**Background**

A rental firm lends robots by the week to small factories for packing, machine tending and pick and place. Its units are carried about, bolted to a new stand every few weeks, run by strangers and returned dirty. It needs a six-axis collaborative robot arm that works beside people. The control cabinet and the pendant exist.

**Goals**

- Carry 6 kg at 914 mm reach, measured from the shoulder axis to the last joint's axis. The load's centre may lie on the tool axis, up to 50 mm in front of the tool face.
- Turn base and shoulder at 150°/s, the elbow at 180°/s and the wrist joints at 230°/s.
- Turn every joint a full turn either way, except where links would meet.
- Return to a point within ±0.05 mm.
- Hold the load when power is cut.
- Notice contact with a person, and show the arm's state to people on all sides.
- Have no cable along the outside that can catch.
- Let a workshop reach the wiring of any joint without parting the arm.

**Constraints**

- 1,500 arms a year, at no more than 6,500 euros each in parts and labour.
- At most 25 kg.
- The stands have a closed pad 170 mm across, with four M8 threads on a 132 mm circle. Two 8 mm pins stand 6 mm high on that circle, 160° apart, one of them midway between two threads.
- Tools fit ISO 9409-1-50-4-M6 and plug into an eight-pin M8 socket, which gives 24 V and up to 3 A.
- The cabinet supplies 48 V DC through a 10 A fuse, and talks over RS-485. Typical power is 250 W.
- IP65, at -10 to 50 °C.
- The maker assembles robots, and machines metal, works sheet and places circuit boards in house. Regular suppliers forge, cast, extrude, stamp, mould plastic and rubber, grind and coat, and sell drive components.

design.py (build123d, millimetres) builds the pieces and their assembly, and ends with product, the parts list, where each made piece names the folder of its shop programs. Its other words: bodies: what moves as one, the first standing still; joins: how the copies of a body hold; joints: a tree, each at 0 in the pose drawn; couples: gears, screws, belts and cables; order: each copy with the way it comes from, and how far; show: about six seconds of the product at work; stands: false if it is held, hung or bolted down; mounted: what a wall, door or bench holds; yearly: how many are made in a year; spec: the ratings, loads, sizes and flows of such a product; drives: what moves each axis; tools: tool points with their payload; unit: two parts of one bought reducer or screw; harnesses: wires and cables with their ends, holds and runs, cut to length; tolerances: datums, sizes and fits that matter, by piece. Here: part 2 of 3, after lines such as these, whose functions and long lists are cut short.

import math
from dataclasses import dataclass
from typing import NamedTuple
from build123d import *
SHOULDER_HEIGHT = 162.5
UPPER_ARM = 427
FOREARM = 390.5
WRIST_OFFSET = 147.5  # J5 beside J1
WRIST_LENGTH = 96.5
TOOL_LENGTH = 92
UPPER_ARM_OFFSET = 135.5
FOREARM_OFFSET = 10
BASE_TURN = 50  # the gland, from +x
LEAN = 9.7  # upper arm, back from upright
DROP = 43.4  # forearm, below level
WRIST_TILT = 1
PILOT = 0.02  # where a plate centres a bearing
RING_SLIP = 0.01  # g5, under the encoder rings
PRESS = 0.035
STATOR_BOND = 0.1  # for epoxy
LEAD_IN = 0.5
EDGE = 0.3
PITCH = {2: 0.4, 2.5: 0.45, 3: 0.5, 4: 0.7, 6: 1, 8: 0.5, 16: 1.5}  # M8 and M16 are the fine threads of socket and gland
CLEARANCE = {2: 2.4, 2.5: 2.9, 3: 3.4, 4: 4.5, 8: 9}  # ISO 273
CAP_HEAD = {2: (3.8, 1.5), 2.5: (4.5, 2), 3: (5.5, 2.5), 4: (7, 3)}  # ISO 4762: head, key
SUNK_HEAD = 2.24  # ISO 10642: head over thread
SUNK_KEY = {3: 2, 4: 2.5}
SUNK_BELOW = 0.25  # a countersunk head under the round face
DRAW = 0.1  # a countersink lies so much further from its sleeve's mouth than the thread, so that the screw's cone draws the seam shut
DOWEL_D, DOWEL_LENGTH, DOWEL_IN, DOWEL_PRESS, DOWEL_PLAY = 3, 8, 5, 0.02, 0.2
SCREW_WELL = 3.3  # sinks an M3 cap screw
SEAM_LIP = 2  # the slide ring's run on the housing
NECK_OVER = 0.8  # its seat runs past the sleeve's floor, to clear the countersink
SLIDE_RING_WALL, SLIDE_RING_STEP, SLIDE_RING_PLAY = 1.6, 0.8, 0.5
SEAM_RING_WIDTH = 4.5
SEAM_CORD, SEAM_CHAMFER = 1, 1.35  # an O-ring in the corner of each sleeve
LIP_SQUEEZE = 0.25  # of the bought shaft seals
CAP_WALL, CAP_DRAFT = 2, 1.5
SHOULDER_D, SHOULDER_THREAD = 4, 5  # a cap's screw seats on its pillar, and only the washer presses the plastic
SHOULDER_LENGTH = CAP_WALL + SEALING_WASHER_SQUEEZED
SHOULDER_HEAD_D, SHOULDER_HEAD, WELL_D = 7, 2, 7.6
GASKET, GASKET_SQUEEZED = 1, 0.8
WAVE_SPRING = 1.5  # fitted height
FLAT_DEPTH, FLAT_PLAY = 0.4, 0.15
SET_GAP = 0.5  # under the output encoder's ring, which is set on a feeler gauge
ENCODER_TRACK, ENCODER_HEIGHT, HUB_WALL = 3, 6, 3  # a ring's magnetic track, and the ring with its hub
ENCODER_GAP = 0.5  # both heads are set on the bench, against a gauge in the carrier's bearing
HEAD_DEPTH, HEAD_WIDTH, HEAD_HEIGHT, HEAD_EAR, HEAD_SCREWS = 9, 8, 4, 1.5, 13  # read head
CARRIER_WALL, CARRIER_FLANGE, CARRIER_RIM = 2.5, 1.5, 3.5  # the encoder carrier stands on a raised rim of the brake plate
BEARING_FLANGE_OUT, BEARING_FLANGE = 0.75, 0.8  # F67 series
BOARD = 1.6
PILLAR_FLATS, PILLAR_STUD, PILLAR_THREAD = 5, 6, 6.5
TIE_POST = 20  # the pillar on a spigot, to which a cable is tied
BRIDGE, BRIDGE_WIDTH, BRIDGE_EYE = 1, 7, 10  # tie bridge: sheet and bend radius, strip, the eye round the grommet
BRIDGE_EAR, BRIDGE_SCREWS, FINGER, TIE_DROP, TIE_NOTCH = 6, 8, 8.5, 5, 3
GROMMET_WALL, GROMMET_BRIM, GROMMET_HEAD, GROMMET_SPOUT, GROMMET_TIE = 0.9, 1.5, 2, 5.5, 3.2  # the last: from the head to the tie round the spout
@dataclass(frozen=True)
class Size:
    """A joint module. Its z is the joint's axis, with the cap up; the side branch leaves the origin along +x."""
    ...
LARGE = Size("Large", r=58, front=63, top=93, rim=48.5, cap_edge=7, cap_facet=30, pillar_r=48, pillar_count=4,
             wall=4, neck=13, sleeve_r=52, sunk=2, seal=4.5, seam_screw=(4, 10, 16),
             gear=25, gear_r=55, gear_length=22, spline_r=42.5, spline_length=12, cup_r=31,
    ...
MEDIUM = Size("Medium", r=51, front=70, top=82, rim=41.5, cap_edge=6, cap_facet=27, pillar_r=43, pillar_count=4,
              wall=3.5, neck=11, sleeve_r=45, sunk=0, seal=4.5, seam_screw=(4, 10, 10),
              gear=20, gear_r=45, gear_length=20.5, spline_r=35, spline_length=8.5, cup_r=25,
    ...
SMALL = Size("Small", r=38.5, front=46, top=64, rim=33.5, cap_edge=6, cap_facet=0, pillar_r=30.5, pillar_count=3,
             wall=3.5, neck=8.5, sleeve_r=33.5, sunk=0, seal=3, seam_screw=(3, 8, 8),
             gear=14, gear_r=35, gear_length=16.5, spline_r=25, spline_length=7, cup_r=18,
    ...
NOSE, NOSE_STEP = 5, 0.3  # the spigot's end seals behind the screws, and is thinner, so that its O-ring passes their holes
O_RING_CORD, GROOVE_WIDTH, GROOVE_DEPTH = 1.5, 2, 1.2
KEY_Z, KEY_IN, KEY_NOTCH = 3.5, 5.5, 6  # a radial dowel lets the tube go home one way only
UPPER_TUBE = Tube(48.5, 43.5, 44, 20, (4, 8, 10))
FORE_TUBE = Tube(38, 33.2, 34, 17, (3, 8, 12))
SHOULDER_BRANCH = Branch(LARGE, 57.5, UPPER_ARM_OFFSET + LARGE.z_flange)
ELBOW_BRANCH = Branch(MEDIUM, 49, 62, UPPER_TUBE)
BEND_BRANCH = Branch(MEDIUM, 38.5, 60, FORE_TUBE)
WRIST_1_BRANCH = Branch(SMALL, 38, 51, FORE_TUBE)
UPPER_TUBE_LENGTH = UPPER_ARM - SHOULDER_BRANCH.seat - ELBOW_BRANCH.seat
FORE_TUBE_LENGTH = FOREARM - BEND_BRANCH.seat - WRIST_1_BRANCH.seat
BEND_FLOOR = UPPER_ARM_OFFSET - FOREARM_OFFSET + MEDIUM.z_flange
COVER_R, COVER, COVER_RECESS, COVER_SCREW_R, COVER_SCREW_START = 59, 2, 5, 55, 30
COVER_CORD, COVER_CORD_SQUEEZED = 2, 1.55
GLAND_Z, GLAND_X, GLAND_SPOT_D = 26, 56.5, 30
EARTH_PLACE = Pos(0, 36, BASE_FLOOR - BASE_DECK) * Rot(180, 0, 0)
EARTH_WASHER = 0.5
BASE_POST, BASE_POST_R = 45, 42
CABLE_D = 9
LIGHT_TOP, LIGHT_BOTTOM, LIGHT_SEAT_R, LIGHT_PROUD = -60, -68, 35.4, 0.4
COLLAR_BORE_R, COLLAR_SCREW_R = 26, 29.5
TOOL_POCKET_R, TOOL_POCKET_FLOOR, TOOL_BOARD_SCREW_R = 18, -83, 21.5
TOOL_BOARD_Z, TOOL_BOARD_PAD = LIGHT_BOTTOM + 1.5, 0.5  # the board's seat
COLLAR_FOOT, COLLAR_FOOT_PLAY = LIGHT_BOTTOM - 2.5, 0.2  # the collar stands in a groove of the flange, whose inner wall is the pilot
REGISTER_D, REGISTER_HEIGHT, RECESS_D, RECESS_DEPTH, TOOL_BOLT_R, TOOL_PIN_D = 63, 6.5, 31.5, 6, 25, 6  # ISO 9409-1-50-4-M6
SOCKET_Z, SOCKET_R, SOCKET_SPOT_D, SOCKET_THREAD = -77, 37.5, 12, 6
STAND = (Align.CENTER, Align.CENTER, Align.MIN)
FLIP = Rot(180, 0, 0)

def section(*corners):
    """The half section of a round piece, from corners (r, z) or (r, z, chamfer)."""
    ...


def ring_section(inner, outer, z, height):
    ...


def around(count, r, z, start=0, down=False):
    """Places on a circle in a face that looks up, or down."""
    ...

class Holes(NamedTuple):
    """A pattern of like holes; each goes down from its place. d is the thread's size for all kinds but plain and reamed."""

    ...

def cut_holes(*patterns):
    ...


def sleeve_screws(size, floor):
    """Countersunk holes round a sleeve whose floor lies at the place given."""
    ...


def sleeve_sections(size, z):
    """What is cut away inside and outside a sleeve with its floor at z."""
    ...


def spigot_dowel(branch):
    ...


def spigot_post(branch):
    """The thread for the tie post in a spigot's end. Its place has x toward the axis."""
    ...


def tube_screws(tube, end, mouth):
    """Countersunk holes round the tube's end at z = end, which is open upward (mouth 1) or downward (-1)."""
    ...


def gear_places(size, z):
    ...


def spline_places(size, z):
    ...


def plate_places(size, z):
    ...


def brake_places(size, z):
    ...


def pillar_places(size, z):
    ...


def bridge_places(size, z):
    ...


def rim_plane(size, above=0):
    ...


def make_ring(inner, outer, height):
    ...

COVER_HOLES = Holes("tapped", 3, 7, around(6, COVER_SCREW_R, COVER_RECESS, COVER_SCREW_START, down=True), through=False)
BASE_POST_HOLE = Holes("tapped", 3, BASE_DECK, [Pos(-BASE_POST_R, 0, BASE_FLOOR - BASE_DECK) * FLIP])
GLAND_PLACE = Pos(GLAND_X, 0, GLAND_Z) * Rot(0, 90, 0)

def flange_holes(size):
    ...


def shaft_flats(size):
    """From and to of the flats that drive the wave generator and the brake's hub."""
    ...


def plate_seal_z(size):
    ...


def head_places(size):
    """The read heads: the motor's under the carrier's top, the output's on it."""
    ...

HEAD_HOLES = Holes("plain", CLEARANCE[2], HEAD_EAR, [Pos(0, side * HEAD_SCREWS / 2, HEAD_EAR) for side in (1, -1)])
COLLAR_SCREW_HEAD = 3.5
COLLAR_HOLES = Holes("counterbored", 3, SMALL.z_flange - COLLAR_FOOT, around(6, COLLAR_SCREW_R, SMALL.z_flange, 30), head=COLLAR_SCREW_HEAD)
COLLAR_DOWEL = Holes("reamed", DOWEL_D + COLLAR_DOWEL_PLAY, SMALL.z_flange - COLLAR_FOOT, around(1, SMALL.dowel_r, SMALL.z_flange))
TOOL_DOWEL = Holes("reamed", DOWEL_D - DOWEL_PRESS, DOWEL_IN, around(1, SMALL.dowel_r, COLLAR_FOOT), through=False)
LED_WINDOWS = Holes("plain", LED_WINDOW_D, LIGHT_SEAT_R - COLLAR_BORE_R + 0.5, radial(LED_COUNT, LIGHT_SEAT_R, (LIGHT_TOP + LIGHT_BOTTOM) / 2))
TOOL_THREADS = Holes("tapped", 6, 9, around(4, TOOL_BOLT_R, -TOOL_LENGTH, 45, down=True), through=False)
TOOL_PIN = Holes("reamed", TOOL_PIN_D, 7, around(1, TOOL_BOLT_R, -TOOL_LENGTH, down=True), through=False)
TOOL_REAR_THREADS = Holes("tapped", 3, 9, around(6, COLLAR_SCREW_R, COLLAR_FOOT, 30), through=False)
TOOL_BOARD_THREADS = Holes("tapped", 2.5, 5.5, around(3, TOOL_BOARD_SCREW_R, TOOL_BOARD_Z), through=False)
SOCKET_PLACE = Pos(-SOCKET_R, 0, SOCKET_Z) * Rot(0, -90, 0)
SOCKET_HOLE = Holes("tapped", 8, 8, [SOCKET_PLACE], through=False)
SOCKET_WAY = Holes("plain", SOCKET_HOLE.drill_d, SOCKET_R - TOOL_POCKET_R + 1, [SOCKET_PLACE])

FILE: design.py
def make_tool_collar():
    s, floor = SMALL, Pos(0, 0, SMALL.z_flange)
    with BuildPart() as collar:
        revolve(section((COLLAR_BORE_R, COLLAR_FOOT, LEAD_IN), (LIGHT_SEAT_R, COLLAR_FOOT, EDGE), (LIGHT_SEAT_R, LIGHT_TOP), (s.r, LIGHT_TOP),
                        (s.r, s.z_sleeve), (COLLAR_BORE_R, s.z_sleeve)), Axis.Z)
        revolve(sleeve_sections(s, s.z_flange), Axis.Z, mode=Mode.SUBTRACT)
        cut_holes(sleeve_screws(s, floor), COLLAR_DOWEL, COLLAR_HOLES, LED_WINDOWS)
    return collar.part


DIFFUSER_HEIGHT = LIGHT_TOP - LIGHT_BOTTOM - 2 * GASKET_SQUEEZED


def make_diffuser():
    inner, outer, draft = LIGHT_SEAT_R + 0.15, SMALL.r + LIGHT_PROUD, DIFFUSER_HEIGHT * math.tan(math.radians(1))
    with BuildPart() as ring:
        revolve(section((inner + draft, 0), (outer, 0), (outer - draft, DIFFUSER_HEIGHT), (inner, DIFFUSER_HEIGHT)), Axis.Z)
    return ring.part


def make_diffuser_gasket():
    return make_ring(LIGHT_SEAT_R, SMALL.r, GASKET)


def make_tool_flange():
    face, step = -TOOL_LENGTH, REGISTER_HEIGHT - TOOL_LENGTH
    register, pilot, groove = REGISTER_D / 2, COLLAR_BORE_R - PILOT / 2, LIGHT_SEAT_R + COLLAR_FOOT_PLAY
    with BuildPart() as flange:
        revolve(section((0, face + RECESS_DEPTH), (RECESS_D / 2, face + RECESS_DEPTH), (RECESS_D / 2, face, LEAD_IN), (register, face, LEAD_IN), (register, step),
                        (SMALL.r, step, 1), (SMALL.r, LIGHT_BOTTOM), (groove, LIGHT_BOTTOM), (groove, COLLAR_FOOT), (pilot, COLLAR_FOOT),
                        (pilot, TOOL_BOARD_Z, EDGE), (TOOL_POCKET_R, TOOL_BOARD_Z, EDGE), (TOOL_POCKET_R, TOOL_POCKET_FLOOR), (0, TOOL_POCKET_FLOOR)), Axis.Z)
        with Locations(SOCKET_PLACE):
            Cylinder(SOCKET_SPOT_D / 2, 2, align=STAND, mode=Mode.SUBTRACT)
        cut_holes(TOOL_THREADS, TOOL_PIN, TOOL_DOWEL, TOOL_REAR_THREADS, TOOL_BOARD_THREADS, SOCKET_WAY, SOCKET_HOLE)
    return flange.part


def make_tool_board(thickness=BOARD, opening=SMALL.grommet_r):
    with BuildPart() as board:
        with BuildSketch():
            Circle(COLLAR_BORE_R - 0.5)
            Circle(opening, mode=Mode.SUBTRACT)
            with PolarLocations(TOOL_BOARD_SCREW_R, len(TOOL_BOARD_THREADS.places)):
                Circle(CLEARANCE[2.5] / 2, mode=Mode.SUBTRACT)
        extrude(amount=thickness)
    return board.part


def make_tool_board_pad():
    """Insulates the board from the flange, and passes the converter's heat to it."""
    return make_tool_board(TOOL_BOARD_PAD, TOOL_POCKET_R)


# ================================================================ bought units
HAT = 2.5  # the flexspline's rim
CUP_WALL = 0.4
UNIT_FIT = 0.01  # h6, a side


def make_flexspline(size):
    s, r = size, size.gear_r - UNIT_FIT
    with BuildPart() as spline:
        revolve(section((s.cup_r - CUP_WALL, s.z_spline + 0.5), (s.cup_r, s.z_spline + 0.5), (s.cup_r, s.z_hat - 1), (s.spline_r + 2, s.z_hat - 1),
                        (s.spline_r + 2, s.z_hat - HAT), (r, s.z_hat - HAT), (r, s.z_hat, EDGE), (s.spline_r + 2, s.z_hat), (s.spline_r + 2, s.z_hat - 0.5),
                        (s.cup_r - CUP_WALL, s.z_hat - 0.5)), Axis.Z)
        cut_holes(Holes("plain", CLEARANCE[s.gear_screw[0]], HAT, gear_places(s, s.z_hat - HAT)))
    return spline.part


def make_circular_spline(size):
    s, r = size, size.spline_r - UNIT_FIT
    with BuildPart() as spline:
        revolve(section((s.cup_r + 0.1, s.z_spline), (r, s.z_spline, LEAD_IN), (r, s.z_gear), (s.cup_r + 0.1, s.z_gear)), Axis.Z)
        cut_holes(Holes("plain", CLEARANCE[s.spline_screw[0]], s.spline_length, spline_places(s, s.z_spline)))
    return spline.part


def raceway(size, play):
    r, middle, roller = size.spline_r + 0.5 + play, (size.z_gear + size.z_hat - HAT) / 2, size.gear / 7
    return [(r, size.z_gear), (r, middle - roller), (r + roller, middle), (r, middle + roller), (r, size.z_hat - HAT)]


def roller_ring_holes(size):
    return Holes("tapped", size.spline_screw[0], 9, spline_places(size, size.z_gear), through=False)


def make_roller_outer_ring(size):
    s, r = size, size.gear_r - UNIT_FIT
    with BuildPart() as ring:
        revolve(section((r, s.z_gear), (r, s.z_hat - HAT), *reversed(raceway(s, 0.04))), Axis.Z)
        cut_holes(Holes("plain", CLEARANCE[s.gear_screw[0]], s.gear_length, gear_places(s, s.z_gear)))
    return ring.part


def make_roller_inner_ring(size):
    s = size
    with BuildPart() as ring:
        revolve(section(*raceway(s, 0), (s.cup_r + 1.2, s.z_hat - HAT), (s.cup_r + 1.2, s.z_gear)), Axis.Z)
        cut_holes(roller_ring_holes(s))
    return ring.part


def drive_bore(size, z):
    """The bore with two flats that fits the motor shaft."""
    r = size.drive_seat / 2
    with BuildSketch(Plane.XY.offset(z), mode=Mode.PRIVATE) as bore:
        Circle(r)
        Rectangle(2 * (r - FLAT_DEPTH) + FLAT_PLAY, 2 * r + 1, mode=Mode.INTERSECT)
    return bore.sketch


def make_wave_generator(size):
    z0, z1 = shaft_flats(size)[0]
    with BuildPart() as cam:
        with Locations((0, 0, z0)):
            Cylinder(size.cup_r - CUP_WALL - 0.1, z1 - z0, align=STAND)
        extrude(drive_bore(size, z0), z1 - z0, mode=Mode.SUBTRACT)
    return cam.part


def make_stator(size):
    s, bore, r = size, size.rotor_r + 0.5, size.stator_r - STATOR_BOND / 2
    z0, z1, coil = s.z_stack, s.z_stack + s.stack, s.pilot_r - 0.4
    with BuildPart() as stator:
        revolve(section((bore, z0), (bore + 1, z0), (bore + 1, z0 - s.end_turns, 1), (coil, z0 - s.end_turns, EDGE), (coil, z0), (r, z0), (r, z1, EDGE),
                        (coil, z1), (coil, z1 + s.end_turns, EDGE), (bore + 1, z1 + s.end_turns, 1), (bore + 1, z1), (bore, z1)), Axis.Z)
        with Locations(around(18, bore, z0)):  # slot openings
            Box(1.6, 1.5, s.stack, align=STAND, mode=Mode.SUBTRACT)
    return stator.part


def make_rotor(size):
    with BuildPart() as rotor:
        revolve(section((size.rotor_bore / 2, size.z_stack, LEAD_IN), (size.rotor_r, size.z_stack), (size.rotor_r, size.z_stack + size.stack),
                        (size.rotor_bore / 2, size.z_stack + size.stack)), Axis.Z)
        with Locations(around(16, size.rotor_r, size.z_stack)):  # gaps between the magnets
            Box(4, 1, size.stack, align=STAND, mode=Mode.SUBTRACT)
    return rotor.part


def brake_rotor_line(size, play):
    """The outside of the brake's hub and friction disc."""
    hub, disc, z = size.drive_seat / 2 + 2 + play, size.brake_screw[3] - 2.8 + play, size.z_brake + size.brake_length - 6
    return [(hub, z - play), (disc, z - play), (disc, z + 2 + play), (hub, z + 2 + play), (hub, size.z_brake + size.brake_length)]


def make_brake(size):
    s, line = size, brake_rotor_line(size, 0.3)
    top = s.z_brake + s.brake_length
    with BuildPart() as brake:
        revolve(section((line[0][0], s.z_brake), (s.brake_r, s.z_brake), (s.brake_r, top, EDGE), *reversed(line)), Axis.Z)
        cut_holes(Holes("counterbored", 3, s.brake_length, brake_places(s, top), head=SCREW_WELL))
    return brake.part


def make_brake_disc(size):
    line, z = brake_rotor_line(size, 0), shaft_flats(size)[1][0]
    with BuildPart() as disc:
        revolve(section((0, z), (line[0][0], z), *line, (0, line[-1][1])), Axis.Z)
        extrude(drive_bore(size, z), size.brake_length, mode=Mode.SUBTRACT)
    return disc.part


def hub_thread(bore):
    return Holes("tapped", 2, HUB_WALL + 0.2, [Pos(bore / 2 + HUB_WALL, 0, (ENCODER_TRACK + ENCODER_HEIGHT) / 2) * Rot(0, 90, 0)])


def make_encoder_ring(size, bore):
    """A magnetic track on a steel hub with a set screw."""
    r, hub = bore / 2, bore / 2 + HUB_WALL
    with BuildPart() as ring:
        revolve(section((r, 0, 0.15), (size.encoder_r, 0), (size.encoder_r, ENCODER_TRACK), (hub, ENCODER_TRACK), (hub, ENCODER_HEIGHT), (r, ENCODER_HEIGHT)), Axis.Z)
        cut_holes(hub_thread(bore))
    return ring.part


def make_read_head():
    with BuildPart() as head:
        Box(HEAD_DEPTH, HEAD_WIDTH, HEAD_HEIGHT, align=STAND)
        with BuildSketch():
            SlotCenterToCenter(HEAD_SCREWS, 5, rotation=90)
        extrude(amount=HEAD_EAR)
        cut_holes(HEAD_HOLES)
    return head.part


def make_bearing_ring(bearing, outer, edge=EDGE, flanged=False):
    bore, outside, width, between = bearing
    seat, race = (outside / 2, between / 2 + 0.04) if outer else (bore / 2, between / 2)
    with BuildPart() as ring:
        revolve(section((seat, 0, edge), (race, 0), (race, width), (seat, width, edge)), Axis.Z)
        if flanged:
            revolve(ring_section(race, seat + BEARING_FLANGE_OUT, 0, BEARING_FLANGE), Axis.Z)
        with Locations((0, 0, width / 2)):  # the row of balls, drawn with the outer ring
            Torus((bore + outside) / 4, (outside - bore) / 8, mode=Mode.ADD if outer else Mode.SUBTRACT)
    return ring.part


def make_tube_bearing_ring(size, outer):
    return make_bearing_ring(size.tube_bearing, outer, EDGE / 2, flanged=outer)


def make_wave_spring(size):
    """The room that the spring fills when it is pressed to half of its free height"""
    return make_ring(size.bearing[1] / 2 - 2.4, size.bearing[1] / 2 - 0.3, WAVE_SPRING)


def make_lip_seal(shaft, outside, width):
    r, lip = (outside + PRESS) / 2, shaft / 2 - LIP_SQUEEZE
    with BuildPart() as seal:
        revolve(section((lip + 0.5, 0), (r, 0, EDGE), (r, width, EDGE), (r - 1, width), (r - 1, 1), (lip + 1.2, 1), (lip + 0.7, width - 0.5),
                        (lip, width - 0.5), (lip, width - 1)), Axis.Z)
    return seal.part


def make_o_ring(bore, cord):
    with BuildPart() as ring:
        Torus((bore + cord) / 2, cord / 2)
    return ring.part


def make_pillar(length):
    with BuildPart() as pillar:
        with BuildSketch():
            RegularPolygon(PILLAR_FLATS / 2, 6, major_radius=False, rotation=30)
        extrude(amount=length)
        with Locations((0, 0, -PILLAR_STUD)):
            Cylinder(1.5, PILLAR_STUD, align=STAND)
        with Locations((0, 0, length)):
            Hole(1.5, PILLAR_THREAD)
    return pillar.part


def make_dowel():
    with BuildPart() as pin:
        Cylinder(DOWEL_D / 2, DOWEL_LENGTH, align=STAND)
        chamfer(pin.edges().filter_by(GeomType.CIRCLE), EDGE)
    return pin.part


def make_screw(standard, d, length):
    if standard == "ISO4762":
        head, key = [(d / 2, 0), (CAP_HEAD[d][0] / 2, 0), (CAP_HEAD[d][0] / 2, d, d / 10), (0, d)], CAP_HEAD[d][1]
    elif standard == "ISO10642":
        head, key = [(d / 2, (1 - SUNK_HEAD) * d / 2), (SUNK_HEAD * d / 2, 0), (0, 0)], SUNK_KEY[d]
    else:
        head, key = [(d / 2, 0), (0.95 * d, 0), (0.95 * d, 0.1 * d), (0.75 * d, 0.35 * d), (0.45 * d, 0.55 * d), (0, 0.55 * d)], SUNK_KEY[d]
    with BuildPart() as screw:
        revolve(section((0, -length), (d / 2, -length, d / 10), *head), Axis.Z)
        with BuildSketch(Plane.XY.offset(head[-1][1])):
            RegularPolygon(key / 2, 6, major_radius=False)
        extrude(amount=-0.4 * d, mode=Mode.SUBTRACT)
    return screw.part


def make_shoulder_screw():
    r, head = SHOULDER_D / 2, SHOULDER_HEAD_D / 2
    with BuildPart() as screw:
        revolve(section((0, -SHOULDER_THREAD), (1.5, -SHOULDER_THREAD, EDGE), (1.5, 0), (r, 0), (r, SHOULDER_LENGTH), (head, SHOULDER_LENGTH),
                        (head, SHOULDER_LENGTH + SHOULDER_HEAD, LEAD_IN), (0, SHOULDER_LENGTH + SHOULDER_HEAD)), Axis.Z)
        with BuildSketch(Plane.XY.offset(SHOULDER_LENGTH + SHOULDER_HEAD)):
            RegularPolygon(SUNK_KEY[3] / 2, 6, major_radius=False)
        extrude(amount=-1.5, mode=Mode.SUBTRACT)
    return screw.part


def make_set_screw():
    with BuildPart() as screw:
        revolve(section((0, -HUB_WALL), (1, -HUB_WALL, 0.25), (1, 0), (0, 0)), Axis.Z)
        with BuildSketch():
            RegularPolygon(0.45, 6, major_radius=False)
        extrude(amount=-1.2, mode=Mode.SUBTRACT)
    return screw.part


def make_gland():
    with BuildPart() as gland:
        revolve(section((0, -8), (8, -8), (8, 0), (7.6, 0), (7.6, 5.5), (10.6, 5.5), (10.6, 19), (7.6, 25), (0, 25)), Axis.Z)
        with BuildSketch():
            RegularPolygon(9.5, 6, major_radius=False)
        extrude(amount=3.5)
        Hole(CABLE_D / 2)
    return gland.part


def make_tool_socket():
    """M8, eight pins, A-coded (IEC 61076-2-104)."""
    with BuildPart() as socket:
        revolve(section((0, -SOCKET_THREAD), (4, -SOCKET_THREAD), (4, 0), (5, 0), (5, 2.5, EDGE), (4, 2.5), (4, 9, EDGE), (3.1, 9), (3.1, 3), (0, 3)), Axis.Z)
        with Locations(*around(7, 2, 3), (0, 0, 3)):
            Cylinder(0.3, 5, align=STAND)
    return socket.part


# ================================================================ where everything stands
def frame(origin, z, x):
    return Plane(origin=origin, z_dir=z, x_dir=x).location


SIDE = Vector(0, 1, 0)
UP_ARM = Vector(0, 0, 1).rotate(Axis.Y, LEAN)
DOWN_FOREARM = Vector(-1, 0, 0).rotate(Axis.Y, -DROP)
WRIST_AXIS = Vector(1, 0, 0).rotate(Axis.Y, WRIST_TILT)

BASE = Rot(0, 0, BASE_TURN)
J1 = frame((0, 0, SHOULDER_HEIGHT), (0, 0, 1), -SIDE)
J2 = frame(J1.position - SIDE * UPPER_ARM_OFFSET, -SIDE, UP_ARM)
J3 = frame(J2.position + UP_ARM * UPPER_ARM, -SIDE, -UP_ARM)
BEND = frame(J3.position + SIDE * (UPPER_ARM_OFFSET - FOREARM_OFFSET), -SIDE, DOWN_FOREARM)
J4 = frame(BEND.position + DOWN_FOREARM * FOREARM, SIDE, -DOWN_FOREARM)
J5 = frame(J4.position - SIDE * (WRIST_OFFSET - FOREARM_OFFSET), WRIST_AXIS, SIDE)
J6 = frame(J5.position - WRIST_AXIS * WRIST_LENGTH, WRIST_AXIS.cross(SIDE), WRIST_AXIS)
TOOL = J6 * Rot(0, 0, -60)
TOOL_GROMMET = TOOL * Pos(0, 0, TOOL_BOARD_Z + TOOL_BOARD_PAD + BOARD)
UPPER_TUBE_PLACE = J2 * Plane.YZ.offset(SHOULDER_BRANCH.seat).location
FORE_TUBE_PLACE = BEND * Plane.YZ.offset(BEND_BRANCH.seat).location


class Module(NamedTuple):
    name: str
    size: Size
    housing: str
    place: Location  # of the housing
    out: Location  # the same, turned as the output flange stands
    body: str
    out_body: str
    speed: float


MODULES = [
    Module("J1", LARGE, "Shoulder housing", J1, BASE * Pos(0, 0, SHOULDER_HEIGHT), "shoulder", "base", 150),
    Module("J2", LARGE, "Shoulder housing", J2, J1 * Plane.YZ.offset(UPPER_ARM_OFFSET).location, "upper arm", "shoulder", 150),
    Module("J3", MEDIUM, "Elbow housing", J3, BEND * Pos(0, 0, UPPER_ARM_OFFSET - FOREARM_OFFSET), "upper arm", "forearm", 180),
    Module("J4", SMALL, "Wrist 1 housing", J4, J5 * Plane.YZ.offset(WRIST_OFFSET - FOREARM_OFFSET).location, "forearm", "wrist 1", 230),
    Module("J5", SMALL, "Wrist 2 housing", J5, J6 * Plane.YZ.offset(WRIST_LENGTH).location, "wrist 1", "wrist 2", 230),
    Module("J6", SMALL, "Wrist 3 housing", J6, TOOL, "wrist 2", "tool", 230),
]
LINKS = ["base", "shoulder", "upper arm", "forearm", "wrist 1", "wrist 2", "tool"]

PLACES = {}
BODIES = {name: [] for name in LINKS + [f"{m.name} rotor" for m in MODULES]}
JOINS = []
POSTS = {}


def put(piece, body, place):
    """Enters a copy of the piece, and gives its name."""
    PLACES.setdefault(piece, []).append(place)
    BODIES[body].append(f"{piece}-{len(PLACES[piece])}")
    return BODIES[body][-1]


def way(place, *direction):
    return (place * Pos(*direction)).position - place.position


def step(copies, place, side, travel):
    """A step of the order: the copies come from the place's +z (side 1) or -z (side -1)."""
    return {"put": [copies] if isinstance(copies, str) else copies, "from": way(place, 0, 0, side), "travel": travel}


def cap_screws(screw, body, places):
    return step([put(f"Locked cap screw M{screw[0]}x{screw[1]}", body, p) for p in places], places[0], 1, 90)


def radial_screws(screw, body, place, holes, mouth=1):
    """Each stands in its thread, and bears on the side of its countersink that lies toward the sleeve's mouth."""
    seats = [place * Pos(0, 0, mouth * DRAW) * p * Pos(0, 0, -SUNK_BELOW) for p in holes.places]
    return [step(put(f"Locked countersunk screw M{screw[0]}x{screw[1]}", body, p), p, 1, 12) for p in seats]


def set_screw(body, ring, bore):
    seat = ring * hub_thread(bore).places[0] * Pos(0, 0, -RING_SLIP / 2)
    return step(put("Locked set screw", body, seat), seat, 1, 8)


def build_module(m):
    """Places the pieces of one joint. Gives the copies that others refer to, and the steps that build it."""
    s, at, n = m.size, m.place, m.size.name
    shared = "Small" if s is SMALL else "Large"  # sizes 20 and 25 have one shaft diameter
    fixed = lambda piece, place=Location(): put(piece, m.body, at * place)
    output = lambda piece, place=Location(): put(piece, m.out_body, m.out * place)
    rotor = lambda piece, z=0: put(piece, f"{m.name} rotor", at * Pos(0, 0, z))
    front = lambda copies, travel=150: step(copies, at, -1, travel)
    rear = lambda copies, travel=110: step(copies, at, 1, travel)
    screws = lambda screw, places: cap_screws(screw, m.body, [at * p for p in places])
    pillars = lambda tier, z: rear([fixed(f"Pillar M3x{s.pillars[tier]}", p) for p in pillar_places(s, z)])
    bearing_z = (s.z_shoulder - s.bearing[2], s.z_rear_bearing)
    heads = head_places(s)
    rings = at * Pos(0, 0, s.z_encoders) * FLIP, at * Pos(0, 0, s.z_carrier + SET_GAP) * Rot(0, 0, 180)  # the key comes through the branch, and over the low rim

    housing, stator, shaft, magnets = fixed(m.housing), fixed(f"{n} stator"), rotor(f"{n} motor shaft"), rotor(f"{n} rotor")
    bearings = [[rotor(f"{shared} bearing inner ring", z), fixed(f"{shared} bearing outer ring", Pos(0, 0, z))] for z in bearing_z]
    plate, plate_seal = fixed(f"{n} bearing plate"), fixed(f"{shared} rear shaft seal", Pos(0, 0, plate_seal_z(s) + s.plate_seal[2]) * FLIP)
    flexspline, generator, spline = fixed(f"{n} flexspline"), rotor(f"{n} wave generator"), output(f"{n} circular spline")
    gear = [flexspline, generator, fixed(f"{n} crossed roller outer ring"), output(f"{n} crossed roller inner ring"), spline]
    flange, tube = output(f"{n} output flange"), output(f"{n} cable tube")
    tip_seal = output(f"{shared} front shaft seal", Pos(0, 0, s.z_spline - s.tip_seal[2]))
    joint_seal, o_ring = fixed(f"{n} joint seal", Pos(0, 0, -s.front)), output(f"{n} seam O-ring", Pos(0, 0, s.z_flange + SEAM_CORD / 3))
    dowel = output("Dowel", Pos(s.dowel_r, 0, s.z_flange + DOWEL_IN - DOWEL_LENGTH))
    guards = [output(f"{shared} cable guard", p) for p in (Pos(0, 0, s.z_flange) * FLIP, Pos(0, 0, s.z_tube_end))]
    brake, disc = fixed(f"{n} brake"), rotor(f"{n} brake disc")
    carrier, pad = fixed(f"{n} encoder carrier"), fixed(f"{shared} thermal pad", Pos(0, s.heat_y, s.z_pad))
    tube_bearing = [output(f"{shared} tube bearing inner ring", Pos(0, 0, s.z_tube_bearing)), fixed(f"{shared} tube bearing outer ring", Pos(0, 0, s.z_tube_bearing))]
    motor_head, output_head = fixed("Motor encoder head", heads[0]), fixed("Output encoder head", heads[1])
    board, bridge = fixed(f"{n} driver board", Pos(0, 0, s.z_board)), fixed(f"{n} tie bridge", Pos(0, 0, s.z_bridge))
    grommet = fixed("Large grommet" if s is LARGE else "Small grommet", Pos(0, 0, s.z_bridge) * FLIP)

    JOINS.extend([a, b, "press"] for a, b in [
        (magnets, shaft), (bearings[1][0], shaft), (generator, shaft), (tube, flange), (plate_seal, plate), (tip_seal, flange), (dowel, flange),
        (guards[0], tube), (guards[1], tube), (grommet, bridge), (joint_seal, housing)])
    # The front bearing is bonded at both rings and takes the wave generator's thrust; the rear one floats on the wave spring.
    JOINS.extend([a, b, "glue"] for a, b in [
        (bearings[0][0], shaft), (bearings[0][1], plate), (stator, housing), (tube_bearing[1], carrier), (pad, carrier)])
    steps = [
        {"put": [housing]},
        front(stator),
        rear(fixed(f"{n} brake plate")),
        screws(s.plate_screw, plate_places(s, s.z_rim - SCREW_WELL)),
        front(fixed(f"{shared} wave spring", Pos(0, 0, s.z_rear_bearing + s.bearing[2]))),
        {"group": f"{m.name} shaft", "steps": [{"put": [shaft]}, rear(magnets), front(bearings[0]), rear(bearings[1])]},
        front(f"@{m.name} shaft"),
        {"group": f"{m.name} plate", "steps": [{"put": [plate]}, front(plate_seal)]},
        front(f"@{m.name} plate"),
        front(gear),
        screws(s.gear_screw, gear_places(s, s.z_gear)),
        front(joint_seal),
        {"group": f"{m.name} flange", "steps": [{"put": [flange]}, rear(tip_seal), rear(tube), front([dowel, guards[0], o_ring])]},
        front(f"@{m.name} flange"),
        cap_screws(s.spline_screw, m.out_body, [m.out * p for p in spline_places(s, s.z_flange + flange_holes(s).head)]),
        rear([brake, disc]),  # the hub slides on its flats, and the motor encoder's ring keeps it there
        screws(s.brake_screw, brake_places(s, s.z_brake + s.brake_length - SCREW_WELL)),
        rear(put(f"{shared} motor encoder ring", f"{m.name} rotor", rings[0])),
        set_screw(f"{m.name} rotor", rings[0], s.tip_seal[0]),
        {"group": f"{m.name} encoders", "steps": [
            {"put": [carrier]}, front(tube_bearing),
            front(motor_head), screws((2, 5), [heads[0] * p for p in HEAD_HOLES.places]),
            rear(output_head), screws((2, 5), [heads[1] * p for p in HEAD_HOLES.places]),
            rear([fixed(f"Pillar M3x{s.pillars[2]}", p) for p in bridge_places(s, s.z_carrier)]), rear(pad)]},
        rear(f"@{m.name} encoders"),
        pillars(0, s.z_rim + CARRIER_FLANGE),
        rear(put(f"{shared} output encoder ring", m.out_body, rings[1])),
        set_screw(m.out_body, rings[1], s.tube_bearing[0]),
        rear(guards[1]),
        rear(board),
        pillars(1, s.z_board + BOARD),
        {"group": f"{m.name} bridge", "steps": [{"put": [bridge]}, front(grommet)]},
        rear(f"@{m.name} bridge"),
        screws((3, 6), bridge_places(s, s.z_bridge + BRIDGE)),
    ]
    return {"housing": housing, "stator": stator, "rotor": magnets, "flexspline": flexspline, "circular spline": spline, "generator": generator,
            "brake": brake, "board": board, "bridge": bridge, "grommet": grommet, "heads": (motor_head, output_head), "group": {"group": m.name, "steps": steps}}


BUILT = {m.name: build_module(m) for m in MODULES}


def close_seam(m):
    """The screws between a joint's output flange and the sleeve round it, and the two rings over them."""
    s = m.size
    slide = put(f"{s.name} slide ring", m.out_body, m.out * Pos(0, 0, s.z_flange - NECK_OVER))
    ring = put(f"{s.name} seam ring", m.out_body, m.out * Pos(0, 0, SEAM_LIP - s.front - SLIDE_RING_PLAY - SEAM_RING_WIDTH))
    JOINS.append([ring, slide, "press"])  # stretched on
    # The fitter opens the slide ring with one slanted knife cut, which is not drawn
    # The seam ring is never opened: it waits on the housing while the joint is mated, and is then slid back
    return [*radial_screws(s.seam_screw, m.out_body, m.out, sleeve_screws(s, Pos(0, 0, s.z_flange))),
            {"put": [slide], "in_place": "opened"}, {"put": [ring], "in_place": "opened"}]


def close_tube(piece, body, place, tube_copy, screw, holes, z, mouth=1):
    """The screws at one end of a link tube, and the band over them."""
    band = put(piece, body, place * Pos(0, 0, z))
    JOINS.append([band, tube_copy, "press"])  # stretched on
    # The band is never opened: it waits on the tube while the screws go in, and is then slid over them
    return [*radial_screws(screw, body, place, holes, mouth), {"put": [band], "in_place": "opened"}]


def tie_post(name, length, body, seat):
    """A pillar to which a cable is tied, near its end and on its +x side."""
    POSTS[name] = put(f"Pillar M3x{length}", body, seat), seat * Pos(PILLAR_FLATS / 2, 0, 0.8 * length)
    return step(POSTS[name][0], seat, 1, 20)


def fit_spigot(name, o_ring, body, place, branch):
    """O-ring, dowel and tie post of the spigot on the copy named."""
    groove, hole = place * Plane.YZ.offset(branch.end - NOSE / 2).location, place * spigot_dowel(branch).places[0]
    dowel = put("Dowel", body, hole * Pos(0, 0, -KEY_IN))
    JOINS.append([dowel, name, "press"])
    return [step(dowel, hole, 1, 20), step(put(o_ring, body, groove), groove, 1, 20), tie_post(name, TIE_POST, body, place * spigot_post(branch).places[0])]


def sealed_screw(body, seat):
    screw = put("Shoulder screw", body, seat)
    return [{"group": f"{screw} with washer", "steps": [{"put": [screw]}, step(put("Sealing washer", body, seat * Pos(0, 0, CAP_WALL)), seat, -1, 12)]},
            step(f"@{screw} with washer", seat, 1, 20)]


def sealed_fitting(piece, body, seat):
    return [step(put(f"{piece} gasket", body, seat), seat, 1, 40), step(put(piece, body, seat * Pos(0, 0, GASKET_SQUEEZED)), seat, 1, 40)]


def close_cap(m):
    s = m.size
    return [step(put(f"{s.name} cap gasket", m.body, m.place * rim_plane(s).location * Pos(EDGE, 0, 0)), m.place, 1, 70),
            step(put(f"{s.name} cap", m.body, m.place), m.place, 1, 70),
            *[each for p in pillar_places(s, s.z_boss) for each in sealed_screw(m.body, m.place * p)]]

def build_arm():
    """Places all that lies between and round the joints, and gives the order of assembly."""
    j1, j2, j3, j4, j5, j6 = MODULES
    upper, fore = put("Upper arm tube", "upper arm", UPPER_TUBE_PLACE), put("Forearm tube", "forearm", FORE_TUBE_PLACE)
    dowel = put("Dowel", "upper arm", UPPER_TUBE_PLACE * Pos(LARGE.dowel_r, 0, DOWEL_IN - DOWEL_LENGTH))
    o_ring = put("Large seam O-ring", "upper arm", UPPER_TUBE_PLACE * Pos(0, 0, SEAM_CORD / 3))
    JOINS.append([dowel, upper, "press"])
    BUILT["J3"]["group"]["steps"] += fit_spigot("Elbow housing-1", "Upper arm O-ring", "upper arm", J3, ELBOW_BRANCH)
    BUILT["J4"]["group"]["steps"] += fit_spigot("Wrist 1 housing-1", "Forearm O-ring", "forearm", J4, WRIST_1_BRANCH)
    cover_z = COVER_RECESS - COVER
    tool = lambda piece, z=0: put(piece, "tool", TOOL * Pos(0, 0, z))
    tool_dowel, grommet = put("Dowel", "tool", TOOL * TOOL_DOWEL.places[0] * Pos(0, 0, -DOWEL_IN)), put("Small grommet", "tool", TOOL_GROMMET)
    JOINS.extend([[tool_dowel, "Tool flange-1", "press"], [grommet, "Tool board-1", "press"]])
    BUILT["tool"] = {"grommet": grommet}
    return [
        {"put": [put("Base", "base", BASE)]},
        *sealed_fitting("Cable gland", "base", BASE * GLAND_PLACE),
        step(put("Earth spring washer", "base", BASE * EARTH_PLACE), BASE, -1, 20),
        step(put("Earth screw", "base", BASE * EARTH_PLACE * Pos(0, 0, EARTH_WASHER)), BASE, -1, 20),
        tie_post("Base-1", BASE_POST, "base", BASE * BASE_POST_HOLE.places[0]),
        BUILT["J1"]["group"], step("@J1", J1, 1, 30), *close_seam(j1),
        BUILT["J2"]["group"], step("@J2", J2, 1, 30), *close_seam(j2),
        {"group": "upper tube", "steps": [{"put": [upper]}, step([dowel, o_ring], UPPER_TUBE_PLACE, -1, 20)]},
        step("@upper tube", UPPER_TUBE_PLACE, 1, 30),
        *close_tube("Shoulder band", "upper arm", UPPER_TUBE_PLACE, upper, LARGE.seam_screw, sleeve_screws(LARGE, Location()), -NECK_OVER),
        BUILT["J3"]["group"], step("@J3", UPPER_TUBE_PLACE, 1, 50),
        *close_tube("Elbow band", "upper arm", UPPER_TUBE_PLACE, upper, UPPER_TUBE.screw, tube_screws(UPPER_TUBE, UPPER_TUBE_LENGTH, 1), UPPER_TUBE_LENGTH - UPPER_TUBE.band),
        step(put("Elbow bend", "forearm", BEND), BEND, -1, 30), *close_seam(j3),
        *fit_spigot("Elbow bend-1", "Forearm O-ring", "forearm", BEND, BEND_BRANCH), step(fore, FORE_TUBE_PLACE, 1, 50),
        *close_tube("Forearm band", "forearm", FORE_TUBE_PLACE, fore, FORE_TUBE.screw, tube_screws(FORE_TUBE, 0, -1), 0, -1),
        BUILT["J4"]["group"], step("@J4", FORE_TUBE_PLACE, 1, 50),
        *close_tube("Forearm band", "forearm", FORE_TUBE_PLACE, fore, FORE_TUBE.screw, tube_screws(FORE_TUBE, FORE_TUBE_LENGTH, 1), FORE_TUBE_LENGTH - FORE_TUBE.band),
        BUILT["J5"]["group"], step("@J5", J4, -1, 30), *close_seam(j4),
        BUILT["J6"]["group"], step("@J6", J5, -1, 30), *close_seam(j5),
        {"group": "tool end", "steps": [
            {"put": [tool("Tool flange")]},
            step(tool_dowel, TOOL, 1, 20),
            *sealed_fitting("Tool socket", "tool", TOOL * SOCKET_PLACE),
            step(tool("Tool board thermal pad", TOOL_BOARD_Z), TOOL, 1, 20),
            {"group": "tool board", "steps": [{"put": [tool("Tool board", TOOL_BOARD_Z + TOOL_BOARD_PAD)]}, step(grommet, TOOL, 1, 20)]},
            step("@tool board", TOOL, 1, 20),
            cap_screws((2.5, 6), "tool", [TOOL * p * Pos(0, 0, TOOL_BOARD_PAD + BOARD) for p in TOOL_BOARD_THREADS.places]),
            step(tool("Diffuser gasket", LIGHT_BOTTOM), TOOL, 1, 30),
            step(tool("Diffuser", LIGHT_BOTTOM + GASKET_SQUEEZED), TOOL, 1, 30),
            step(tool("Diffuser gasket", LIGHT_TOP - GASKET), TOOL, 1, 30),
            step(tool("Tool collar"), TOOL, 1, 30),
            cap_screws((3, 20), "tool", [TOOL * p * Pos(0, 0, -COLLAR_SCREW_HEAD) for p in COLLAR_HOLES.places])]},
        step("@tool end", TOOL, -1, 30), *close_seam(j6),
        *[each for m in MODULES for each in close_cap(m)],
        step(put("Base O-ring", "base", BASE * Pos(0, 0, COVER_RECESS + COVER_CORD_SQUEEZED / 2)), BASE, -1, 20),
        step(put("Base cover", "base", BASE * Pos(0, 0, cover_z)), BASE, -1, 20),
        step([put("Cover screw", "base", BASE * p * Pos(0, 0, COVER)) for p in COVER_HOLES.places], BASE, -1, 20),
    ]


ORDER = build_arm()

# ================================================================ wiring
# 48 V, 10 A: from the cabinet by the base cable, then from board to board beside the RS-485 pair.
# The cabinet holds its 10 A fuse, the braking resistor and the contactor that the pendant's stop button opens; its planner keeps the sum of the joints' power under that.
# Fuses in the arm: 5 A on the elbow's board for the wrist, 2.5 A on the tool board, 0.5 A at each brake.
# 12 V, 1 A (gates) and 3.3 V, 0.5 A (logic, encoders): made on each driver board.
# 12 or 24 V, 5 V, 0.7 A (light ring) and 3.3 V: made on the tool board. The tool socket gets 1 A a pin, 3 A on three, through switches that limit the current and latch off.
# It comes back over three pins whose paths have the same resistance, and a shunt each.
# Each motor: three leads to J3 of its joint's board, a bridge of six 100 V MOSFETs with a shunt in each phase.
# Each brake: two leads to J4, a low-side switch with a free-wheel diode, pulsed down to half the voltage once the brake is open; without power it holds.
# Each output encoder: five leads to J5 (SPI). Each motor encoder: five leads to J6 (A, B and index).
SUPPLY, WRIST_SUPPLY = "+48V", "+48V_WRIST"
BUS_NETS = ["BUS_A", "BUS_B"]
MOTOR_NETS = ["MOTOR_U", "MOTOR_V", "MOTOR_W"]
BRAKE_NETS = ["+48V_BRAKE", "BRAKE"]
OUTPUT_ENCODER_NETS = ["+3V3", "GND", "ABS_CS", "ABS_CLK", "ABS_DATA"]
MOTOR_ENCODER_NETS = ["+3V3", "GND", "ENC_A", "ENC_B", "ENC_Z"]
TOOL_NETS = ["TOOL_A", "TOOL_B", "DIO_1", "DIO_2", "TOOL_SUPPLY", "DIO_3", "DIO_4", "TOOL_RETURN"]
ENCODER_COLOURS = ["red", "black", "green", "yellow", "white"]
TOOL_COLOURS = ["white", "brown", "green", "yellow", "grey", "pink", "blue", "red"]  # DIN 47100
# Each pole of the supply is split into thin wires, each on a pin of its own, because these bear more twist: AWG22 3000, AWG24 3400 and AWG26 3950 degrees a metre.
# From the grommet to the output flange alone, a full turn gives 2370 at J1 and J2 (AWG22), 2500 at J3 (AWG24) and 3340 in the wrist (AWG26).
ARM_WAYS, WRIST_WAYS = 3, 2  # wires a pole, before and behind the elbow's fuse
BUS_WIRE = "AWG26 PTFE flex twisted pair"  # A and B are twisted together from plug to plug, with a lay of 15 mm and no jacket, and lie loose among the supply's wires
# Rated N m, rpm and A. At its joint's top speed a motor's back EMF is 40 V or less (line to line, peak), which leaves the rest of the 48 V for winding and cables.
WINDINGS = {LARGE: (2.3, 2550, 12.5), MEDIUM: (1.4, 3050, 9.2), SMALL: (0.35, 3900, 3.2)}
MOTOR_AWG = {LARGE: 16, MEDIUM: 16, SMALL: 22}
BRAKE_AMPS = {LARGE: 0.2, MEDIUM: 0.2, SMALL: 0.1}  # while it opens
ONWARD_AMPS = {LARGE: 9, MEDIUM: 4, SMALL: 3.2}  # the most that a board passes on to the next
LEAD_LENGTHS = {LARGE: (125, 70, 50, 80), MEDIUM: (120, 65, 45, 65), SMALL: (100, 60, 35, 50)}  # motor, brake, output encoder, motor encoder
CABLE_END = Pos(225, 128, CABLE_D / 2) * Rot(0, 0, 20)  # the 5.5 m cable to the cabinet is drawn only this far


def spots(place, *points):
    return [list((place * Pos(*p)).position) for p in points]


def wire_end(copy, by, place, at, out, row=None, **more):
    return {"on": copy, "by": by, "at": spots(place, at)[0], "out": way(place, *out), **({"row": way(place, *row)} if row else {}), **more}


def socket(m, ref, **more):
    return {"board": BUILT[m.name]["board"], "ref": ref, **more}


def wires(nets, sizes, colours, amps):
    return [[net, f"a.{pin}", f"b.{pin}", f"AWG{size} {colour}", current] for pin, (net, size, colour, current) in enumerate(zip(nets, sizes, colours, amps), 1)]


def lead(name, unit, plug, length, points, nets, awg, colours, amps, after=None, cover="twisted"):
    """The wires that a bought unit comes with, and their plug."""
    return {"name": name, "after": after or plug["board"], "ends": {"a": unit, "b": plug}, "runs": [{"via": ["a", length, *points, "b"], "cover": cover}],
            "wires": wires(nets, [f"{awg} PTFE"] * len(nets), colours, [amps] * len(nets))}


def joint_leads(m):
    s, built, (motor, brake, output, rotor) = m.size, BUILT[m.name], LEAD_LENGTHS[m.size]
    top, notch, head = s.z_board + BOARD, s.board_r - 3, s.encoder_r + ENCODER_GAP + HEAD_DEPTH
    left, right = m.place * Rot(0, 0, s.head_angle), m.place * Rot(0, 0, -s.head_angle)
    awg, amps = MOTOR_AWG[s], WINDINGS[s][2]
    sideways = lambda copy, place, *at: wire_end(copy, "lead", place, at, (1, 0, 0), (0, 1, 0), pitch=0.9)
    rise = lambda place, y: spots(place, (notch, y, s.z_board), (notch, y, top + 7))
    beside, arch = 0.3 * s.way, min(top + 23, s.top - 4)
    return [
        lead(f"{m.name} motor", wire_end(built["stator"], "lead", m.place, (s.lead_r, s.way / 6, s.z_rear_bearing - 1), (0, 0, 1), (0, 1, 0), pitch=s.way / 9), socket(m, "J3", fitted_in_place=True), motor,
             spots(m.place, (s.stator_r + 3, beside, s.z_encoders), (s.stator_r + 4, beside, top + 6), (0.6 * s.r, 0.33 * s.r, arch - 2), (0.15 * s.r, 0.6 * s.r, arch)),
             MOTOR_NETS, awg, ["brown", "black", "grey"], amps),
        lead(f"{m.name} brake", sideways(built["brake"], right, s.brake_r, 0, s.z_rim + 3), socket(m, "J4"), brake,
             spots(right, (notch, 2.3, s.z_encoders - 1)) + rise(right, 2.3), BRAKE_NETS, 26, ["red", "blue"], BRAKE_AMPS[s]),
        lead(f"{m.name} output encoder", sideways(built["heads"][1], right, head, -1.5, s.z_carrier + HEAD_HEIGHT / 2), socket(m, "J5"), output,
             rise(right, -1.5), OUTPUT_ENCODER_NETS, 28, ENCODER_COLOURS, 0.1),
        lead(f"{m.name} motor encoder", sideways(built["heads"][0], left, head, 0, s.z_tube_bearing - HEAD_HEIGHT / 2), socket(m, "J6"), rotor,
             rise(left, 0), MOTOR_ENCODER_NETS, 28, ENCODER_COLOURS, 0.1, cover="sleeve")]


def tie(copy, place, x, **more):
    """A cable tie round the bundle, which lies x beside the place and runs along its z."""
    return {"tie": copy, "at": spots(place, (x, 0, 0))[0], "along": way(place, 0, 0, 1), **more}


def post_tie(name, r, **more):
    return tie(*POSTS[name], r, **more)


def grommet_tie(name, seat, **more):
    return tie(BUILT[name]["grommet"], seat * Pos(0, 0, -GROMMET_TIE), 0, **more)


def tube_way(m):
    """From the board's socket J1 to the grommet in the bridge, and out through the cable tube."""
    s = m.size
    return [*spots(m.place, (-s.r / 4, 0, min(s.z_bridge + 14, s.top - 4))), grommet_tie(m.name, m.place * Pos(0, 0, s.z_bridge) * FLIP),
            *spots(m.place, (0, 0, s.z_encoders), (0, 0, s.z_flange))]


def branch_way(m, r, **more):
    """From the board's socket J2 to the bridge's outer finger, and down the cable way to the axis of the branch."""
    s = m.size
    return [*spots(m.place, (0.6 * s.r, -s.r / 5, min(s.z_board + 29, s.top - 4))), tie(BUILT[m.name]["bridge"], m.place * Pos(s.notch_x, 0, s.z_bridge - TIE_DROP), r, **more),
            *spots(m.place, (s.stator_r + 2, -s.way / 8, s.z_encoders), (s.stator_r + 5, -s.way / 8, 12), (s.r - 3, 0, 1.5))]


def chain_nets(ways, plus=SUPPLY):
    """The pins of a plug with two rows: plus and A in the first, ground and B in the second."""
    return [*[plus] * ways, BUS_NETS[0], *["GND"] * ways, BUS_NETS[1]]


def chain_wires(ways, awg, amps, plus=SUPPLY):
    row = lambda power, bus: [(f"AWG{awg} PTFE flex {power}", round(amps / ways, 2))] * ways + [(f"{BUS_WIRE} {bus}", 0.05)]
    return [[net, f"a.{pin}", f"b.{pin}", *wire] for pin, (net, wire) in enumerate(zip(chain_nets(ways, plus), row("red", "white") + row("black", "blue")), 1)]


def chain(name, after, a, b, route, lengths, crossing, *sizes):
    """Supply and bus from one board to the next, with the lengths between its plugs and ties.
    The wires are laid up, but for the span numbered crossing: there they lie loose in the cable tube, and take the joint's twist."""
    # The fitter feeds the wires forward while the step named is done, not after it
    holds, spans = {}, [["a", lengths[0]]]
    for item in route:
        if isinstance(item, dict):
            key = f"tie {len(spans)}"
            holds[key] = item
            spans[-1].append(key)
            spans.append([key, lengths[len(spans)]])
        else:
            spans[-1].append(item)
    spans[-1].append("b")
    return {"name": name, "after": after, "ends": {"a": a, "b": b}, "holds": holds, "wires": chain_wires(*sizes),
            "runs": [span if k == crossing else {"via": span, "cover": "twisted"} for k, span in enumerate(spans)]}


def base_plug(side, mate):
    """One half of the plug pair in the base, at which the cable parts from the arm."""
    return {"by": f"Micro-Fit 2x{ARM_WAYS + 1}", "at": spots(BASE, (0, 0, GLAND_Z))[0], "out": way(BASE, side, 0, 0), "row": way(BASE, 0, 1, 0), "mates": mate}


def base_cable():
    inward, share = way(BASE, -1, 0, 0), round(10 / ARM_WAYS, 2)
    kinds = {SUPPLY: (0.5, "red", share), "GND": (0.5, "black", share), BUS_NETS[0]: (0.25, "white", 0.05), BUS_NETS[1]: (0.25, "blue", 0.05), "PE": (1.5, "green-yellow", 0)}
    cores = [(net, *kinds[net]) for net in (*chain_nets(ARM_WAYS), "PE")]
    return {
        "name": "Base cable", "after": "Earth screw-1",
        "ends": {"cabinet": {"by": "open", "at": CABLE_END.position, "out": way(CABLE_END, -1, 0, 0)},
                 "a": {"by": "strip", "at": spots(BASE, (GLAND_X - 16, 0, GLAND_Z))[0], "along": inward},
                 "b": {**base_plug(1, "Base chain.a"), "fitted_in_place": True},
                 "earth": wire_end("Earth screw-1", "ring M4", BASE * EARTH_PLACE, (0, 0, 0), (0, 1, 0), (0, 0, 1))},
        "holds": {"gland": {"by": "Cable gland-1", "at": spots(BASE, (GLAND_X + 10, 0, GLAND_Z))[0], "along": inward}},
        "runs": [["cabinet", 205, "gland", 26, "a"], ["a", 34, "b"], ["a", 85, "earth"]],
        # The screen joins the earth core where the jacket ends, and is not listed
        "cables": [{"kind": "9x0.5 screened robot cable with one twisted pair", "d": CABLE_D, "from": "cabinet", "to": "a",
                    "cores": [[net, str(pin), str(pin), f"{colour} {size} mm2", amps] for pin, (net, size, colour, amps) in enumerate(cores, 1)]}],
        "wires": [[net, f"a.{pin}", "earth.1" if net == "PE" else f"b.{pin}", f"{size} mm2 flex {'twisted pair ' * (net in BUS_NETS)}{colour}", amps]
                  for pin, (net, size, colour, amps) in enumerate(cores, 1)]}


def harnesses():
    j1, j2, j3, j4, j5, j6 = MODULES
    socket_back = TOOL * SOCKET_PLACE * Pos(0, 0, GASKET_SQUEEZED - SOCKET_THREAD)
    threaded = lambda m: socket(m, "J1", fitted_in_place=True)
    early_tie = lambda name, r: post_tie(name, r, after=POSTS[name][0])  # closed before the tube goes over it
    thick, middle, thin = 1.85, 1.4, 1.3  # radii of the bundles
    under_board = BUILT["tool"]["grommet"]
    # The forearm's wires are tied in the bend and led through the tube. Their spare length lets the wrist stand 90 mm out while they are tied to its post or cut free.
    in_wrist = [early_tie("Wrist 1 housing-1", middle), *branch_way(j4, middle, after="@J4")[::-1]]
    spare_turn = [list((FORE_TUBE_PLACE * Rot(0, 0, 90 * k - 90) * Pos(22, 0, (k + 2) * FORE_TUBE_LENGTH / 10)).position) for k in range(1, 6)]
    return [
        *[each for m in MODULES for each in joint_leads(m)],
        base_cable(),
        chain("Base chain", "@J1", base_plug(-1, "Base cable.b"), threaded(j1), [post_tie("Base-1", thick), *tube_way(j1)[::-1]], (40, 220, 45), 1, ARM_WAYS, 22, 10),
        chain("Shoulder chain", "@J2", socket(j1, "J2"), threaded(j2), [*branch_way(j1, thick), *tube_way(j2)[::-1]], (48, 235, 45), 1, ARM_WAYS, 22, ONWARD_AMPS[LARGE]),
        chain("Upper arm chain", "@J3", socket(j2, "J2"), socket(j3, "J2"), [*branch_way(j2, thick), early_tie("Elbow housing-1", thick), *branch_way(j3, thick)[::-1]],
              (48, 355, 128, 42), None, ARM_WAYS, 22, 7),
        chain("Forearm chain", POSTS["Elbow bend-1"][0], threaded(j3), socket(j4, "J2", after="@J4"),
              [*tube_way(j3), *spots(BEND, (0, 0, BEND_FLOOR / 2)), post_tie("Elbow bend-1", middle), *spare_turn, *in_wrist],
              (45, 290, 300, 115, 32), 1, WRIST_WAYS, 24, ONWARD_AMPS[MEDIUM], f"{WRIST_SUPPLY}>{SUPPLY}"),
        chain("Wrist 1 chain", "@J5", threaded(j4), socket(j5, "J2"), [*tube_way(j4), *branch_way(j5, thin)[::-1]], (28, 210, 32), 1, WRIST_WAYS, 26, ONWARD_AMPS[SMALL]),
        chain("Wrist 2 chain", "@J6", threaded(j5), socket(j6, "J2"), [*tube_way(j5), *branch_way(j6, thin)[::-1]], (28, 165, 32), 1, WRIST_WAYS, 26, 2.5),
        chain("Tool chain", "@tool end", threaded(j6), {"board": "Tool board-1", "ref": "J1", "out": way(TOOL, 0, 0, -1), "after": under_board},
              [*tube_way(j6), grommet_tie("tool", TOOL_GROMMET, after=under_board)], (28, 130, 22), 1, WRIST_WAYS, 26, 1.7),
        lead("Tool socket", wire_end("Tool socket-1", "lead", socket_back, (0, 0, 0), (0, 0, -1), pins={
            str(pin): list((socket_back * p).position) for pin, p in enumerate([*around(7, 2, 0), Location()], 1)}),
            {"board": "Tool board-1", "ref": "J2", "fitted_in_place": True}, 70,
            spots(TOOL, (-TOOL_POCKET_R, 0, SOCKET_Z), (-9, 12, SOCKET_Z), (2, 13, SOCKET_Z), (7, 6, TOOL_POCKET_FLOOR + 3)), TOOL_NETS, 24, TOOL_COLOURS, 1, "Tool board thermal pad-1")]


# ================================================================ list of pieces
WHITE, NAVY, SATIN = "#f4f2ee paint", "#1d1b5e rubber", "aluminium"
RATINGS = {LARGE: (400, 170, 1310, 3, 400, 140, 204), MEDIUM: (290, 110, 810, 1.3, 230, 64, 107), SMALL: (75, 28, 410, 0.35, 75, 14, 36)}


def made(name, material, finish, **more):
    return {name: {"folder": name.lower().replace(" ", "_"), "material": material, "finish": finish, **more}}


def bought(name, what, material, grams, finish="steel", **more):
    return {name: {"bought": what, "material": material, "grams": round(grams, 1), "finish": finish, **more}}


def module_pieces(s):
    n = s.name
    stator, rotor, gear, hold, brake, _, _ = RATINGS[s]
    torque, rpm, amps = WINDINGS[s]
    watts = round(torque * rpm * math.pi / 30, -1)
    motor = f"frameless servo motor {2 * s.stator_r:g}x{s.stack:g}, 48 V {watts:g} W, {torque} N m, wound for {rpm} rpm at {amps} A rms"
    reducer = f"strain wave reducer size {s.gear}, ratio 100, with crossed roller bearing (SHG-{s.gear}-100), solid wave generator bored {s.drive_seat} with two flats"
    clamp = f"spring-applied holding brake 48 V {48 * BRAKE_AMPS[s]:.1f} W, {hold} N m"
    return {
        **made(f"{n} cap", "PC-ABS", "#f4f2ee plastic"),
        **made(f"{n} cap gasket", "foam", "grey rubber"),
        **made(f"{n} joint seal", "rubber NBR", "black rubber"),
        f"{n} seam O-ring": {"bought": f"ORING {s.o_ring_bore:g}x{SEAM_CORD}"},
        **made(f"{n} slide ring", "PTFE", "#eeeeee plastic", flexible=True),
        **made(f"{n} seam ring", "silicone", NAVY),
        **made(f"{n} output flange", "aluminium 7075-T6", SATIN),
        **made(f"{n} cable tube", "stainless steel 304", "stainless steel"),
        **made(f"{n} motor shaft", "alloy steel 42CrMo4", "blackened steel"),
        **made(f"{n} bearing plate", "aluminium 6061-T6", SATIN),
        **made(f"{n} brake plate", "aluminium 6061-T6", SATIN),
        **made(f"{n} encoder carrier", "aluminium 6061-T6", SATIN),
        **made(f"{n} tie bridge", "stainless steel 304", "stainless steel"),
        **made(f"{n} driver board", "FR4", "green plastic"),
        **bought(f"{n} stator", motor, "steel", stator, "copper"),
        **bought(f"{n} rotor", motor, "steel", rotor),
        **bought(f"{n} flexspline", reducer, "steel", 0.08 * gear),
        **bought(f"{n} circular spline", reducer, "steel", 0.16 * gear),
        **bought(f"{n} wave generator", reducer, "steel", 0.12 * gear),
        **bought(f"{n} crossed roller outer ring", reducer, "steel", 0.38 * gear),
        **bought(f"{n} crossed roller inner ring", reducer, "steel", 0.26 * gear, threads=roller_ring_holes(s).threads()),
        **bought(f"{n} brake", clamp, "steel", 0.88 * brake, "blackened steel"),
        **bought(f"{n} brake disc", clamp, "steel", 0.12 * brake),
    }


def shaft_pieces(s, bearing, tube_bearing):
    n, across = s.name, 2 * s.encoder_r
    flanged = "flanged ball bearing F{}-ZZ, {}x{}x{}".format(tube_bearing, *s.tube_bearing)
    ring = lambda kind, bore: {"what": f"{kind} magnetic encoder ring {across}x{bore}, on a hub", "material": "steel", "grams": across / 2,
                               "finish": "dark grey plastic", "threads": hub_thread(bore).threads()}
    return {
        f"{n} bearing inner ring": {"bought": f"BEARING {bearing}"},
        f"{n} bearing outer ring": {"bought": f"BEARING {bearing}"},
        **bought(f"{n} tube bearing inner ring", flanged, "steel", s.tube_bearing[0] / 12),
        **bought(f"{n} tube bearing outer ring", flanged, "steel", s.tube_bearing[0] / 7),
        **made(f"{n} cable guard", "rubber NBR", "black rubber"),
        **made(f"{n} grommet", "rubber NBR", "black rubber"),
        **made(f"{n} thermal pad", "silicone", "grey rubber"),
        **bought(f"{n} wave spring", f"bearing preload wave spring for a {s.bearing[1]} bore, free height {2 * WAVE_SPRING:g}", "spring steel", 1),
        **bought(f"{n} front shaft seal", "radial lip seal {}x{}x{} NBR".format(*s.tip_seal), "rubber NBR", 2, "black rubber"),
        **bought(f"{n} rear shaft seal", "radial lip seal {}x{}x{} NBR".format(*s.plate_seal), "rubber NBR", 2, "black rubber"),
        **bought(f"{n} motor encoder ring", **ring("incremental", s.tip_seal[0])),
        **bought(f"{n} output encoder ring", **ring("absolute", s.tube_bearing[0])),
    }


def pillar_piece(length):
    thread = {"d": 3, "pitch": PITCH[3]}
    return bought(f"Pillar M3x{length}", f"hexagon standoff M3x{length}, male and female", "brass", length / 6, "nickel", threads=[
        {"male": True, **thread, "from": [0, 0, 0], "to": [0, 0, -PILLAR_STUD]}, {"male": False, **thread, "from": [0, 0, length], "to": [0, 0, length - PILLAR_THREAD]}])


PIECES = {
    # All castings are solution treated and aged to T6 before they are machined.
    **made("Base", "aluminium A356", "#b4b4b6 paint"),
    **made("Base cover", "aluminium 5052-H32", SATIN),
    **made("Shoulder housing", "aluminium A356", WHITE),
    **made("Elbow housing", "aluminium A356", WHITE),
    **made("Elbow bend", "aluminium A356", WHITE),
    **made("Wrist 1 housing", "aluminium A356", WHITE),
    **made("Wrist 2 housing", "aluminium A356", WHITE),
    **made("Wrist 3 housing", "aluminium A356", WHITE),
    **made("Upper arm tube", "aluminium 6061-T6", SATIN),
    **made("Forearm tube", "aluminium 6061-T6", SATIN),
    **made("Shoulder band", "silicone", NAVY),
    **made("Elbow band", "silicone", NAVY),
    **made("Forearm band", "silicone", NAVY),
    **made("Tool collar", "aluminium 6061-T6", SATIN),
    **made("Tool flange", "aluminium 6061-T6", SATIN),
    **made("Diffuser", "PC", "#7df0b4 plastic"),
    **made("Diffuser gasket", "silicone", "grey rubber"),
    **made("Tool board thermal pad", "silicone", "grey rubber"),
    **made("Tool board", "FR4", "green plastic"),
    **module_pieces(LARGE), **module_pieces(MEDIUM), **module_pieces(SMALL),
    **shaft_pieces(LARGE, 6805, 6703), **shaft_pieces(SMALL, 6803, 6700),
    **bought("Motor encoder head", "incremental magnetic encoder read head 3.3 V, with lead", "PBT-GF30", 2, "black plastic"),
    **bought("Output encoder head", "absolute magnetic encoder read head 3.3 V, 19 bit SPI, with lead", "PBT-GF30", 2, "black plastic"),
    **bought("Tool socket", "M8 panel connector, 8 pins, 30 V 1.5 A, with leads", "brass", 6, "nickel", threads=[{"male": True, "d": 8, "pitch": PITCH[8], "from": [0, 0, 0], "to": [0, 0, -SOCKET_THREAD]}]),
    **{name: piece for length in (*LARGE.pillars, *MEDIUM.pillars, *SMALL.pillars, TIE_POST, BASE_POST) for name, piece in pillar_piece(length).items()},
    # Locked screws, shoulder screws, cover screws and pillars have a dry locking patch, which the standards' names leave out
    **{name: {"bought": f"ISO4762 {name.split()[-1]}"} for name in PLACES if name.startswith("Locked cap screw")},
    **{name: {"bought": f"ISO10642 {name.split()[-1]}"} for name in PLACES if name.startswith("Locked countersunk screw")},
    "Upper arm O-ring": {"bought": f"ORING {UPPER_TUBE.o_ring_bore:g}x{O_RING_CORD}"},
    "Forearm O-ring": {"bought": f"ORING {FORE_TUBE.o_ring_bore:g}x{O_RING_CORD}"},
    "Cover screw": {"bought": "ISO7380 M3x8", "finish": "stainless steel"},
    "Locked set screw": {"bought": f"ISO4026 M2x{HUB_WALL}"},
